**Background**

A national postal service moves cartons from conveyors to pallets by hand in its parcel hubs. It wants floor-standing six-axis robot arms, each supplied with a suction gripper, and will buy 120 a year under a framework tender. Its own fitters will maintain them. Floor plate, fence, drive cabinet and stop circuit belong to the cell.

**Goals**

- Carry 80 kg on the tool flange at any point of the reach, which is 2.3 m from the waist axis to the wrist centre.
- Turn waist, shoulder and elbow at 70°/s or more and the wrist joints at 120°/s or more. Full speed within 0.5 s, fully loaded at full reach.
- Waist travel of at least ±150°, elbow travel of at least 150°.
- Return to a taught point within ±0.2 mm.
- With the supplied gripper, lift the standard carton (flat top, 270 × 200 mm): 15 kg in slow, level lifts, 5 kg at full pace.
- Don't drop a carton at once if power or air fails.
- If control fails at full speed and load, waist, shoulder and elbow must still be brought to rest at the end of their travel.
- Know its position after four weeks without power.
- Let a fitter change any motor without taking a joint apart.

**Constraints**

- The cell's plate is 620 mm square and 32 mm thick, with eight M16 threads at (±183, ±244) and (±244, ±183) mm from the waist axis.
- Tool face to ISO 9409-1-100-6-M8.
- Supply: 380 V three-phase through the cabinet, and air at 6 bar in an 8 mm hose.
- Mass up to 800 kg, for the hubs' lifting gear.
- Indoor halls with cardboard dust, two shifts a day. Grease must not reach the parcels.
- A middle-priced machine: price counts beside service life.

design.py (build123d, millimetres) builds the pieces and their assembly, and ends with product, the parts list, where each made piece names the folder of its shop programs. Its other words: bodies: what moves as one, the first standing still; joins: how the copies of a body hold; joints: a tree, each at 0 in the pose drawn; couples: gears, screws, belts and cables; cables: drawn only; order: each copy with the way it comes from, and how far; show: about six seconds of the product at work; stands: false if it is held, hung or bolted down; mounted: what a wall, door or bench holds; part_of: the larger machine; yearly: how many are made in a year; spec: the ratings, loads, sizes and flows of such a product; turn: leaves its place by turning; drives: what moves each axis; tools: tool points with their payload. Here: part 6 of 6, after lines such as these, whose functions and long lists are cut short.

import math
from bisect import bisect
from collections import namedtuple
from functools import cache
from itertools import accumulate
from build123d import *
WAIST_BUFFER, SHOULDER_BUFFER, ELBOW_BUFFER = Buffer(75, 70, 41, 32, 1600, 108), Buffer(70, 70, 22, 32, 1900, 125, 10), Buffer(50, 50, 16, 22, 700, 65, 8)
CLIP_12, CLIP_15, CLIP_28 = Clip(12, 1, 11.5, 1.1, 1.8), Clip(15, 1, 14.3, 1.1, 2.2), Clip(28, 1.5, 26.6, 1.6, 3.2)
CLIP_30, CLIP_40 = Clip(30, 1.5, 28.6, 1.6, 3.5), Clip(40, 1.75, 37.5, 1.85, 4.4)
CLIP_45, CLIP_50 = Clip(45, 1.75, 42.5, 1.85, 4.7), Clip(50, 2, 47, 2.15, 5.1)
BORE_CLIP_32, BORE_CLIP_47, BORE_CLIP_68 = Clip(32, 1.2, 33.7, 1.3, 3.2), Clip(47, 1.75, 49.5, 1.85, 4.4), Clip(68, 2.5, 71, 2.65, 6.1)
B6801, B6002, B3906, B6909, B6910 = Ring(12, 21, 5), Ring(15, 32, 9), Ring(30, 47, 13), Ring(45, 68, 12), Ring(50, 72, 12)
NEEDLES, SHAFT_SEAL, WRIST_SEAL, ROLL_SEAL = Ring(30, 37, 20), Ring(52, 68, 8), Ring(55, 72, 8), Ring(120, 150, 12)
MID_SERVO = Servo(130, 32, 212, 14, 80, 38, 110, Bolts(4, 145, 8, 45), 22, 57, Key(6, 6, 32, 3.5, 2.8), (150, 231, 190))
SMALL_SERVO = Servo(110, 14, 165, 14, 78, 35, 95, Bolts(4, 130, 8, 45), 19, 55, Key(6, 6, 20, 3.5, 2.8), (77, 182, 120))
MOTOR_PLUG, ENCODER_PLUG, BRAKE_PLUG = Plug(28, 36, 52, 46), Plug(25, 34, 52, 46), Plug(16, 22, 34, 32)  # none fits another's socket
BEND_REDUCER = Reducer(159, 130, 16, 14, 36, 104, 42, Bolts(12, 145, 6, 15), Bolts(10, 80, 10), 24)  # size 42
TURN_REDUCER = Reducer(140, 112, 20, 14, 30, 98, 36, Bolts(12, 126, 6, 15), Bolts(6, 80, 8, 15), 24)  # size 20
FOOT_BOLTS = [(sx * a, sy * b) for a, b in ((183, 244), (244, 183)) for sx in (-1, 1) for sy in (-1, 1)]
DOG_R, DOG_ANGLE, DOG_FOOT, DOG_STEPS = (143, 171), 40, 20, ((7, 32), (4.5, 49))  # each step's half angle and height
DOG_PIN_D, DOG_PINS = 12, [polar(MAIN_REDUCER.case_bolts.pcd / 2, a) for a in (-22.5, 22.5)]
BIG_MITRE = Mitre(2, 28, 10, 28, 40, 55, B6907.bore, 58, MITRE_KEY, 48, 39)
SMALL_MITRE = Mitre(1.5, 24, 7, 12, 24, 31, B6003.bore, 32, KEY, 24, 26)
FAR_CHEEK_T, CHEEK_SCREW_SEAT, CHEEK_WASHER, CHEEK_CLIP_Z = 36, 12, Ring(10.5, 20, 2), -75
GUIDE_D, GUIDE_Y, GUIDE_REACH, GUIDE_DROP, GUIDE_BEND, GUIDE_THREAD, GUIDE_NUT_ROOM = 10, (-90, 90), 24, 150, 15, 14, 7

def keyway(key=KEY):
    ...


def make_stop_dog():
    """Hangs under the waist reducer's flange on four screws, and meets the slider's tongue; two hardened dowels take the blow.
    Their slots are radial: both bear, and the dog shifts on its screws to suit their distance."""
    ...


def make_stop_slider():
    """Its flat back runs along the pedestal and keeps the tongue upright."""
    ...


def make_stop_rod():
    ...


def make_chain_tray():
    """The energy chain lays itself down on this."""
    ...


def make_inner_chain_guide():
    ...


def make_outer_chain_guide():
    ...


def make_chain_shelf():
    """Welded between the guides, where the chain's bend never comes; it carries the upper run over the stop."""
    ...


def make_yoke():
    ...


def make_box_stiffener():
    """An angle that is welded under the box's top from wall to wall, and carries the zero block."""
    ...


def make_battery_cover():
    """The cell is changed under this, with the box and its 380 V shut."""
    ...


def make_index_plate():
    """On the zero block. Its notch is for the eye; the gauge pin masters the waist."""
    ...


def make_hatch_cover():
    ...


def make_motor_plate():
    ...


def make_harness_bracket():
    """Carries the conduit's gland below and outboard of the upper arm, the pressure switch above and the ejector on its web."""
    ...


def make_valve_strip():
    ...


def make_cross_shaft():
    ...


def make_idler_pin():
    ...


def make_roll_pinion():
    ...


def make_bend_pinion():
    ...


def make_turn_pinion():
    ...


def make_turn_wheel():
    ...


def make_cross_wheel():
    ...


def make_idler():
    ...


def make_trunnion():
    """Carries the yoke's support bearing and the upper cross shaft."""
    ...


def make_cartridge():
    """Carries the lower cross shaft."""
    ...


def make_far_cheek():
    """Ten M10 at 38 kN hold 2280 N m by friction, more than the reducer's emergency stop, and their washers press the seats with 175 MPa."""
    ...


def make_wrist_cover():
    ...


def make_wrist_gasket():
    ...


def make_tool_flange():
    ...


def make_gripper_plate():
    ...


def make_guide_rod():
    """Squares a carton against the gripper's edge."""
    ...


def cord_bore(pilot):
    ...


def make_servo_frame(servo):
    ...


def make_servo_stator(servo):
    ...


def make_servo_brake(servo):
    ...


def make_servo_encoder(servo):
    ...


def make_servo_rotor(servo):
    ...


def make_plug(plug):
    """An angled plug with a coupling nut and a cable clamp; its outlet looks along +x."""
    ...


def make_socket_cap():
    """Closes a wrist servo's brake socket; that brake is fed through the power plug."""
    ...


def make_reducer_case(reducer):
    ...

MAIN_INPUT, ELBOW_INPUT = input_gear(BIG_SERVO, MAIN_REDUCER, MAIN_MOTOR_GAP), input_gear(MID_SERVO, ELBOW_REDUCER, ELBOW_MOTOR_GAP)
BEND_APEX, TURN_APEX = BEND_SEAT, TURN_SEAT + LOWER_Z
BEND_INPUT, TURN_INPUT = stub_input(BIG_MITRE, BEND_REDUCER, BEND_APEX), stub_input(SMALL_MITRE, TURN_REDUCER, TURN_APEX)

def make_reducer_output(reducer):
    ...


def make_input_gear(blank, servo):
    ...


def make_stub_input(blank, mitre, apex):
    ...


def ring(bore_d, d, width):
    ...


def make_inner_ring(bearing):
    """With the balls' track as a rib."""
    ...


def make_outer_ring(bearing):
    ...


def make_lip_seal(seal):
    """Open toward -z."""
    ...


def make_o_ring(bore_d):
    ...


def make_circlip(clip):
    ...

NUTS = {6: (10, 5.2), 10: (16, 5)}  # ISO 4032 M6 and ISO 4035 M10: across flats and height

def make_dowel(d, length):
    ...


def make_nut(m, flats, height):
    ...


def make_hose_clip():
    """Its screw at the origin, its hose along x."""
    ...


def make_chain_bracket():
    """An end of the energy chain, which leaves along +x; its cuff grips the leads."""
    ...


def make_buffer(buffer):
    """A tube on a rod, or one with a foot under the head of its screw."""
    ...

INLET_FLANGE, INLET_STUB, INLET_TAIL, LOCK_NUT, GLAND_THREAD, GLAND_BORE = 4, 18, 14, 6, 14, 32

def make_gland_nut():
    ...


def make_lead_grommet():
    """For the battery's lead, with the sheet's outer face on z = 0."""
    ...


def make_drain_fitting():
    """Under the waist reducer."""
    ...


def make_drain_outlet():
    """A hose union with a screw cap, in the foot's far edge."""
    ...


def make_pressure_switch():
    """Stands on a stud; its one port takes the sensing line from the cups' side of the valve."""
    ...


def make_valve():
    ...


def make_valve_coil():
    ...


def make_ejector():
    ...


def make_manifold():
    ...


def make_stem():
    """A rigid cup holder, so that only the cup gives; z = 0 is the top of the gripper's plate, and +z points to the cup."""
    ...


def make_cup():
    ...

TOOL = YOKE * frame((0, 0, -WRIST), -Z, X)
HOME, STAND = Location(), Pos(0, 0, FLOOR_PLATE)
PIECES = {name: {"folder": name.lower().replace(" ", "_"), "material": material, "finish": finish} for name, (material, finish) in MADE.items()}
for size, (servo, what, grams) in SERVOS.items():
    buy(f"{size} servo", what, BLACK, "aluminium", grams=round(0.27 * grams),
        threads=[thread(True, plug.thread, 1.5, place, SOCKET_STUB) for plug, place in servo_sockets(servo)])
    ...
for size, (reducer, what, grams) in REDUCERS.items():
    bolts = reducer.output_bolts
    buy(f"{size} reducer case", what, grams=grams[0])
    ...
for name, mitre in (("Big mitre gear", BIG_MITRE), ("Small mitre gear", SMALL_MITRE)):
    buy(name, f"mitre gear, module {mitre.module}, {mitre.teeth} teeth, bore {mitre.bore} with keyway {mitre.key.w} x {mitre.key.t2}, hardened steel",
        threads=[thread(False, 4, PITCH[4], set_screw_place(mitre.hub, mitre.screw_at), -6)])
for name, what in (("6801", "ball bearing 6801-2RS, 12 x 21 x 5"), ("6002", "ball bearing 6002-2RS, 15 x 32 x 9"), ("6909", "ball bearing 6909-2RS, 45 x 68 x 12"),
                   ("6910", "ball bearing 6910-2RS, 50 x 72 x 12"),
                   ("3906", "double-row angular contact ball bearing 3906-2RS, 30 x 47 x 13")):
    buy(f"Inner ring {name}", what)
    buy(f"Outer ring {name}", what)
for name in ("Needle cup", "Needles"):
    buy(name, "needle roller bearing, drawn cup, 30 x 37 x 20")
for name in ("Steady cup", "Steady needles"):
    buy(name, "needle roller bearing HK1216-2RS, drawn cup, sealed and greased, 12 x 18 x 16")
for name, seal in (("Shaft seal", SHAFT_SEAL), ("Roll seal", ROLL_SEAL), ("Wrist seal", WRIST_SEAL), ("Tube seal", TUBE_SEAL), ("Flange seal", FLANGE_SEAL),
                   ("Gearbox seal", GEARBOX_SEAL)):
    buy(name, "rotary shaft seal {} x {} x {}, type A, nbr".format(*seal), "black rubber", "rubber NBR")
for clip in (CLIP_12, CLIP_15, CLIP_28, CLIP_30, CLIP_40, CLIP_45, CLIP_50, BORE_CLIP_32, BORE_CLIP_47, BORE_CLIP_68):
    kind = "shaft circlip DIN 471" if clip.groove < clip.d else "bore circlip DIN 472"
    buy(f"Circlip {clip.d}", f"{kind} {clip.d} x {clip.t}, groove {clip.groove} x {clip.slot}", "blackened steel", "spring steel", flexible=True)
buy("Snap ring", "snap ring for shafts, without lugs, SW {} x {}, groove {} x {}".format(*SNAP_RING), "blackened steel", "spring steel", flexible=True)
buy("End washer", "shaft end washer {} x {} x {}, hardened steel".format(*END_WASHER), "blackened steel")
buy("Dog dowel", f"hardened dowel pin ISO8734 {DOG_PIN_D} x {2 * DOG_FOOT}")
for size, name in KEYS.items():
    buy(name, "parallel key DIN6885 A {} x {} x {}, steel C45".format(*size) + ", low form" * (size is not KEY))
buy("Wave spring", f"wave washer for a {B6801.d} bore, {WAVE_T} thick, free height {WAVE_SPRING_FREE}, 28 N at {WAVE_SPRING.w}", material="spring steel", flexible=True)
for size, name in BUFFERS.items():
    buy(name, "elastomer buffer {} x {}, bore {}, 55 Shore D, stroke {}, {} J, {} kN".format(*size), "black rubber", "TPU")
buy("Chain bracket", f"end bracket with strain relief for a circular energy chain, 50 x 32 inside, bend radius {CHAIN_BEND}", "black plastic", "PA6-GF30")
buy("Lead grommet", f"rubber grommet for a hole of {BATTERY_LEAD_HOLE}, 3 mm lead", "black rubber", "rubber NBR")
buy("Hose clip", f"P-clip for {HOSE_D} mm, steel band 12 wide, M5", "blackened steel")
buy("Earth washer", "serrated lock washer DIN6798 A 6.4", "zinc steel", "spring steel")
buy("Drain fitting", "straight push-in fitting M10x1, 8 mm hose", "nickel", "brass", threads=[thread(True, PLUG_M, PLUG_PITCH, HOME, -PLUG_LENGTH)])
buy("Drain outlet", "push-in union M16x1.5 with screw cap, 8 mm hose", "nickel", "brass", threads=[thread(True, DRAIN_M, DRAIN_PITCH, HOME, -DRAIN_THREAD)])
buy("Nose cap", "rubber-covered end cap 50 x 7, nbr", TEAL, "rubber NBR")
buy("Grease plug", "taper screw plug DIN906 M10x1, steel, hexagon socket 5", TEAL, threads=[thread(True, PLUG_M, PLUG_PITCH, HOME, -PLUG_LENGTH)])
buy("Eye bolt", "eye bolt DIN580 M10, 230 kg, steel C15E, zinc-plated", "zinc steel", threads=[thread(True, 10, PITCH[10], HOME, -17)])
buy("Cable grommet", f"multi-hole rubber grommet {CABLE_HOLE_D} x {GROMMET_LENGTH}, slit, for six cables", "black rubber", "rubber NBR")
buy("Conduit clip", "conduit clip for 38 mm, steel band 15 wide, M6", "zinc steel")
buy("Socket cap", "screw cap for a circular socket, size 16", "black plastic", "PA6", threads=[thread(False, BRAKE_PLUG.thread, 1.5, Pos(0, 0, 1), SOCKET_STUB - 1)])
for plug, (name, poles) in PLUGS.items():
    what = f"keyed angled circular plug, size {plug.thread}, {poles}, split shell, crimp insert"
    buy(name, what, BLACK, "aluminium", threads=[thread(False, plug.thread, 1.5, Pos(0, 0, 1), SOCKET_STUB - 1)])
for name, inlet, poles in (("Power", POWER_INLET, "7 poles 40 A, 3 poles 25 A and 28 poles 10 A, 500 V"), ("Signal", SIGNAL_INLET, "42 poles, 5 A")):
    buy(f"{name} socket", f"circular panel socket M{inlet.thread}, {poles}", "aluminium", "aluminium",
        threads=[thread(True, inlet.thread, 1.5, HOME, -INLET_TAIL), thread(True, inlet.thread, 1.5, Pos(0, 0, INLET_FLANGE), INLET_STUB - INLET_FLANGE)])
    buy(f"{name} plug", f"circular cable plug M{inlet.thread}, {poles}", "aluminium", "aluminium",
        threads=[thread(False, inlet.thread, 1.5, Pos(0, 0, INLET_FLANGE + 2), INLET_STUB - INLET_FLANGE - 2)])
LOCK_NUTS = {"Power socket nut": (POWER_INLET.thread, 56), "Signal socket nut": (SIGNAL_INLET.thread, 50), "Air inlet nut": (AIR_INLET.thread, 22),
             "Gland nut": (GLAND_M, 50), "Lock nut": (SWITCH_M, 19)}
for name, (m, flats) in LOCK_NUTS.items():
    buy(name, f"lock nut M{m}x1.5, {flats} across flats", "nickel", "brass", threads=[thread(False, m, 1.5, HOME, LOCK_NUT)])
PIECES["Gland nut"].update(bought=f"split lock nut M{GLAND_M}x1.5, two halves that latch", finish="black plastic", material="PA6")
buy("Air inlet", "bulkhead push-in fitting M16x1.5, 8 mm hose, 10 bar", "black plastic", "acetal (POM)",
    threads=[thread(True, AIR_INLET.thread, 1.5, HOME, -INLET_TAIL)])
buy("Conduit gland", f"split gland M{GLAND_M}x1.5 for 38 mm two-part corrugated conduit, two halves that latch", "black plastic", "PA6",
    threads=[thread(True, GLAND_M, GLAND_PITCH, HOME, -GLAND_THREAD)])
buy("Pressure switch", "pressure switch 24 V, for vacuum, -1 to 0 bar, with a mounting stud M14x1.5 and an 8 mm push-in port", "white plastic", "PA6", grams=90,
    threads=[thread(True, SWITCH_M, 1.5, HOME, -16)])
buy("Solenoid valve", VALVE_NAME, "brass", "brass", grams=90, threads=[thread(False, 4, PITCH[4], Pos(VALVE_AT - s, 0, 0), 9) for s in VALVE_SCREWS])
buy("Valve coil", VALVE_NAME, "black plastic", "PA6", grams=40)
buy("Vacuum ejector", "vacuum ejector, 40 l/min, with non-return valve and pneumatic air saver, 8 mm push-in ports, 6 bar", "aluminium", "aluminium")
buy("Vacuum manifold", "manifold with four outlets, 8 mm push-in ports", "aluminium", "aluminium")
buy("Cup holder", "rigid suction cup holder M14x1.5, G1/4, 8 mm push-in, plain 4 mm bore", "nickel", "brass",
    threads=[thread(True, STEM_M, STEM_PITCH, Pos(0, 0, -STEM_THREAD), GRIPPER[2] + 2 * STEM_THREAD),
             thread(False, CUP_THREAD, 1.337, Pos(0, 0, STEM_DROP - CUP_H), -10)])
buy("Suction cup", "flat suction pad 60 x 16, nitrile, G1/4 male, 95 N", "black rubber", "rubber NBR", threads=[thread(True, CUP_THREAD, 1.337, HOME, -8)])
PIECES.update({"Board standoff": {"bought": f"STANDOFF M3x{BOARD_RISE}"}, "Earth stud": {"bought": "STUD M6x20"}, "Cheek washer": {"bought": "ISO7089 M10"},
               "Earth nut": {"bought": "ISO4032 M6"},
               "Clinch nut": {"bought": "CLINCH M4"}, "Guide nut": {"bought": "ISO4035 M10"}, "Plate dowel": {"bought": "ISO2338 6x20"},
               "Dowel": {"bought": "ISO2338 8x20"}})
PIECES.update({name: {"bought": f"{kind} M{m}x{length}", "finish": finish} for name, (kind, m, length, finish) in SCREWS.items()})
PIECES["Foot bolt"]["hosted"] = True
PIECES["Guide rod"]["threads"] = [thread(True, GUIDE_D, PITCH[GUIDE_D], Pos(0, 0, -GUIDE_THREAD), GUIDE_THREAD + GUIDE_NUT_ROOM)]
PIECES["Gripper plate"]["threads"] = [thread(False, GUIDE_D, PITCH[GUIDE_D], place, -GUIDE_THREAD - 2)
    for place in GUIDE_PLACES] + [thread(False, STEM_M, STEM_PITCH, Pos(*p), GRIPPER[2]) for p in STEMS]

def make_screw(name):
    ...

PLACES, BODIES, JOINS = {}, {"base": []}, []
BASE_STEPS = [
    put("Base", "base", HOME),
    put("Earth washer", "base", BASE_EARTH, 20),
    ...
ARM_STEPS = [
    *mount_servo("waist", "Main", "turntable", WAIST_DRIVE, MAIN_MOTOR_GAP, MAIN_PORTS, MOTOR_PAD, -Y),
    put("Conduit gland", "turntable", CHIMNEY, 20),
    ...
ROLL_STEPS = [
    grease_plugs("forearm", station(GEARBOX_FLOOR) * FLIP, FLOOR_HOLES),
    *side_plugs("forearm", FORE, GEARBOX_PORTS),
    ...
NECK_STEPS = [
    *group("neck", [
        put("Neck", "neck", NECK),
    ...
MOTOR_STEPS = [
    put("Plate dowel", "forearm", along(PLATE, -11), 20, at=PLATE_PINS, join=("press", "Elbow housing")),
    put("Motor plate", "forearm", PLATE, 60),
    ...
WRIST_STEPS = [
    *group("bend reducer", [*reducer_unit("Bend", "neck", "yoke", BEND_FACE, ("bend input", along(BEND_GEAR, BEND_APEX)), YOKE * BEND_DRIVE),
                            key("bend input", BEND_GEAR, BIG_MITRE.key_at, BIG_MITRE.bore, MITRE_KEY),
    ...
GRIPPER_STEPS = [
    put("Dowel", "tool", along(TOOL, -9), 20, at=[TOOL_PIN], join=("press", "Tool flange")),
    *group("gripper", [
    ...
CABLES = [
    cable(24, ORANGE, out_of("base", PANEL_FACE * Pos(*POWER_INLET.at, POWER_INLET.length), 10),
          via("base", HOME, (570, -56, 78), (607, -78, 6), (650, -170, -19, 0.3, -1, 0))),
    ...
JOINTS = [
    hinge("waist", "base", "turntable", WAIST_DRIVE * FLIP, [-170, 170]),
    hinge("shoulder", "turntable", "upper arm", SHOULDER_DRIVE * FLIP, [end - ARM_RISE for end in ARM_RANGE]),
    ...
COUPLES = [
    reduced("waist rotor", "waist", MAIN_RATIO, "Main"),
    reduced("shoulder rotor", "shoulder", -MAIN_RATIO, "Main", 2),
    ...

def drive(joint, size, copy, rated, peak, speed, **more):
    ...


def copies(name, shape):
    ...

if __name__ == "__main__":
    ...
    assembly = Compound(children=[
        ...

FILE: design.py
        *copies("Turn wheel", make_turn_wheel()),  # Turn wheel
        *copies("Circlip 12", make_circlip(CLIP_12)),  # Circlip 12
        *copies("Plate dowel", make_dowel(6, 20)),  # Plate dowel
        *copies("Motor plate", make_motor_plate()),  # Motor plate
        *copies("Plate screw", make_screw("Plate screw")),  # Plate screw
        *copies("Pad screw", make_screw("Pad screw")),  # Pad screw
        *copies("Wrist servo", make_servo_frame(SMALL_SERVO)),  # Wrist servo
        *copies("Wrist stator", make_servo_stator(SMALL_SERVO)),  # Wrist stator
        *copies("Wrist brake", make_servo_brake(SMALL_SERVO)),  # Wrist brake
        *copies("Wrist encoder", make_servo_encoder(SMALL_SERVO)),  # Wrist encoder
        *copies("Wrist rotor", make_servo_rotor(SMALL_SERVO)),  # Wrist rotor
        *copies("Wrist servo O-ring", make_o_ring(cord_bore(SMALL_SERVO.pilot))),  # Wrist servo O-ring
        *copies("Wrist servo key", keyway(SMALL_SERVO.key)),  # Wrist servo key
        *copies("Roll pinion", make_roll_pinion()),  # Roll pinion
        *copies("Servo screw", make_screw("Servo screw")),  # Servo screw
        *copies("Bend pinion", make_bend_pinion()),  # Bend pinion
        *copies("Turn pinion", make_turn_pinion()),  # Turn pinion
        *copies("Elbow servo", make_servo_frame(MID_SERVO)),  # Elbow servo
        *copies("Elbow stator", make_servo_stator(MID_SERVO)),  # Elbow stator
        *copies("Elbow brake", make_servo_brake(MID_SERVO)),  # Elbow brake
        *copies("Elbow encoder", make_servo_encoder(MID_SERVO)),  # Elbow encoder
        *copies("Elbow rotor", make_servo_rotor(MID_SERVO)),  # Elbow rotor
        *copies("Elbow servo O-ring", make_o_ring(cord_bore(MID_SERVO.pilot))),  # Elbow servo O-ring
        *copies("Elbow servo key", keyway(MID_SERVO.key)),  # Elbow servo key
        *copies("Elbow reducer input", make_input_gear(ELBOW_INPUT, MID_SERVO)),  # Elbow reducer input
        *copies("Elbow input screw", make_screw("Elbow input screw")),  # Elbow input screw
        *copies("Hatch cover", make_hatch_cover()),  # Hatch cover
        *copies("Hatch screw", make_screw("Hatch screw")),  # Hatch screw
        *copies("Harness bracket", make_harness_bracket()),  # Harness bracket
        *copies("Gland nut", make_gland_nut()),  # Gland nut
        *copies("Pressure switch", make_pressure_switch()),  # Pressure switch
        *copies("Lock nut", make_nut(*LOCK_NUTS["Lock nut"], LOCK_NUT)),  # Lock nut
        *copies("Bracket screw", make_screw("Bracket screw")),  # Bracket screw
        *copies("Valve strip", make_valve_strip()),  # Valve strip
        *copies("Solenoid valve", make_valve()),  # Solenoid valve
        *copies("Valve coil", make_valve_coil()),  # Valve coil
        *copies("Valve screw", make_screw("Valve screw")),  # Valve screw
        *copies("Strip screw", make_screw("Strip screw")),  # Strip screw
        *copies("Bend reducer case", make_reducer_case(BEND_REDUCER)),  # Bend reducer case
        *copies("Bend reducer output", make_reducer_output(BEND_REDUCER)),  # Bend reducer output
        *copies("Bend reducer input", make_stub_input(BEND_INPUT, BIG_MITRE, BEND_APEX)),  # Bend reducer input
        *copies("Bend case O-ring", make_o_ring(cord_bore(BEND_REDUCER.pilot))),  # Bend case O-ring
        *copies("Wrist case screw", make_screw("Wrist case screw")),  # Wrist case screw
        *copies("Trunnion", make_trunnion()),  # Trunnion
        *copies("Cross shaft", make_cross_shaft()),  # Cross shaft
        *copies("Inner ring 6002", make_inner_ring(B6002)),  # Inner ring 6002
        *copies("Outer ring 6002", make_outer_ring(B6002)),  # Outer ring 6002
        *copies("Circlip 32", make_circlip(BORE_CLIP_32)),  # Circlip 32
        *copies("Trunnion screw", make_screw("Trunnion screw")),  # Trunnion screw
        *copies("Yoke", make_yoke()),  # Yoke
        *copies("Wrist seal", make_lip_seal(WRIST_SEAL)),  # Wrist seal
        *copies("Turn reducer case", make_reducer_case(TURN_REDUCER)),  # Turn reducer case
        *copies("Turn reducer output", make_reducer_output(TURN_REDUCER)),  # Turn reducer output
        *copies("Turn reducer input", make_stub_input(TURN_INPUT, SMALL_MITRE, TURN_APEX)),  # Turn reducer input
        *copies("Turn case O-ring", make_o_ring(cord_bore(TURN_REDUCER.pilot))),  # Turn case O-ring
        *copies("Cartridge", make_cartridge()),  # Cartridge
        *copies("Cartridge screw", make_screw("Cartridge screw")),  # Cartridge screw
        *copies("Idler pin", make_idler_pin()),  # Idler pin
        *copies("Idler screw", make_screw("Idler screw")),  # Idler screw
        *copies("Inner ring 6910", make_inner_ring(B6910)),  # Inner ring 6910
        *copies("Outer ring 6910", make_outer_ring(B6910)),  # Outer ring 6910
        *copies("Circlip 50", make_circlip(CLIP_50)),  # Circlip 50
        *copies("Far cheek", make_far_cheek()),  # Far cheek
        *copies("Dowel", make_dowel(8, 20)),  # Dowel
        *copies("Cheek screw", make_screw("Cheek screw")),  # Cheek screw
        *copies("Bend output screw", make_screw("Bend output screw")),  # Bend output screw
        *copies("Cross wheel", make_cross_wheel()),  # Cross wheel
        *copies("Idler", make_idler()),  # Idler
        *copies("Circlip 15", make_circlip(CLIP_15)),  # Circlip 15
        *copies("Wrist gasket", make_wrist_gasket()),  # Wrist gasket
        *copies("Wrist cover", make_wrist_cover()),  # Wrist cover
        *copies("Cover screw", make_screw("Cover screw")),  # Cover screw
        *copies("Tool flange", make_tool_flange()),  # Tool flange
        *copies("Tool flange screw", make_screw("Tool flange screw")),  # Tool flange screw
        *copies("Gripper plate", make_gripper_plate()),  # Gripper plate
        *copies("Cup holder", make_stem()),  # Cup holder
        *copies("Suction cup", make_cup()),  # Suction cup
        *copies("Vacuum ejector", make_ejector()),  # Vacuum ejector
        *copies("Ejector screw", make_screw("Ejector screw")),  # Ejector screw
        *copies("Guide rod", make_guide_rod()),  # Guide rod
        *copies("Guide nut", make_nut(GUIDE_D, *NUTS[GUIDE_D])),  # Guide nut
        *copies("Gripper screw", make_screw("Gripper screw")),  # Gripper screw
        *copies("Stop dog", make_stop_dog()),  # Stop dog
        *copies("Dog dowel", make_dowel(DOG_PIN_D, 2 * DOG_FOOT)),  # Dog dowel
        *copies("Stop slider", make_stop_slider()),  # Stop slider
        *copies("Stop rod", make_stop_rod()),  # Stop rod
        *copies("Circlip 40", make_circlip(CLIP_40)),  # Circlip 40
        *copies("Waist buffer", make_buffer(WAIST_BUFFER)),  # Waist buffer
        *copies("Shoulder buffer", make_buffer(SHOULDER_BUFFER)),  # Shoulder buffer
        *copies("Elbow buffer", make_buffer(ELBOW_BUFFER)),  # Elbow buffer
        *copies("Chain tray", make_chain_tray()),  # Chain tray
        *copies("Inner chain guide", make_inner_chain_guide()),  # Inner chain guide
        *copies("Outer chain guide", make_outer_chain_guide()),  # Outer chain guide
        *copies("Chain shelf", make_chain_shelf()),  # Chain shelf
        *copies("Chain bracket", make_chain_bracket()),  # Chain bracket
        *copies("Box stiffener", make_box_stiffener()),  # Box stiffener
        *copies("Battery cover", make_battery_cover()),  # Battery cover
        *copies("Lead grommet", make_lead_grommet()),  # Lead grommet
        *copies("Drain fitting", make_drain_fitting()),  # Drain fitting
        *copies("Drain outlet", make_drain_outlet()),  # Drain outlet
        *copies("Hose clip", make_hose_clip()),  # Hose clip
        *copies("Socket cap", make_socket_cap()),  # Socket cap
        *copies("Vacuum manifold", make_manifold()),  # Vacuum manifold
        *copies("Encoder plug", make_plug(ENCODER_PLUG)),  # Encoder plug
        *copies("Cheek washer", ring(*CHEEK_WASHER)),  # Cheek washer
        *copies("Index plate", make_index_plate()),  # Index plate
        *copies("Index screw", make_screw("Index screw")),  # Index screw
        *copies("Shoulder buffer screw", make_screw("Shoulder buffer screw")),  # Shoulder buffer screw
        *copies("Elbow buffer screw", make_screw("Elbow buffer screw")),  # Elbow buffer screw
        *copies("Dog screw", make_screw("Dog screw")),  # Dog screw
        *copies("Chain screw", make_screw("Chain screw")),  # Chain screw
        *copies("Hose clip screw", make_screw("Hose clip screw")),  # Hose clip screw
    ])

product = {
    "name": "Six-axis handling robot, 2.3 m reach, 80 kg",
    "yearly": 120,
    "pieces": PIECES,
    "bodies": BODIES,
    "joins": JOINS,
    "joints": JOINTS,
    "couples": COUPLES,
    # Each rating is the servo's torque times ratio and efficiency, or the reducer's own where that is less.
    # At 78 degrees a second a main servo turns 2510 rpm and, at 1.75 N m/A, induces 265 V of its 380; its 32 N m are 4940 at the joint.
    # With the payload at full reach, full speed in 0.4 s takes 5300 N m at the waist, 8500 at the shoulder, 2800 at the elbow and 370 at the bend,
    # each under its peak.
    "drives": [drive("waist", "Main", 1, 4900, 10000, 78), drive("shoulder", "Main", 2, 4900, 10000, 78), drive("elbow", "Elbow", 1, 1950, 4000, 91),
               drive("roll", "Wrist", 1, 400, 1000, 144), drive("bend", "Wrist", 2, 412, 1030, 145, **{"with": "roll"}),
               drive("turn", "Wrist", 3, 167, 412, 195, **{"with": "bend"})],
    "tools": [{"on": "Tool flange-1", "at": (STAND * TOOL).position, "payload_kg": 80}],
    "cables": CABLES,
    "order": BASE_STEPS + ARM_STEPS + ROLL_STEPS + NECK_STEPS + MOTOR_STEPS + WRIST_STEPS + GRIPPER_STEPS,
    "show": [{"move": {"shoulder": 55, "elbow": 30, "bend": 25}, "seconds": 1.2}, {"move": {"shoulder": 35, "elbow": 50, "bend": -15}, "seconds": 0.8},
             {"move": {"waist": 70, "roll": 60, "turn": 90}, "seconds": 1.4},
             {"move": {"shoulder": 100, "elbow": 85, "roll": 0, "bend": 15, "turn": 180}, "seconds": 1.3},
             {"move": {"waist": 0, "shoulder": 0, "elbow": 0, "bend": 0, "turn": 0}, "seconds": 2}],
    "stands": False,
    "mounted": ["Base-1", *(f"Foot bolt-{k + 1}" for k in range(len(FOOT_BOLTS)))],
    "part_of": "robot cell",  # whose fence and stop circuit keep people out of its reach
    "spec": {"grams": 600000, "volts": 380},
}
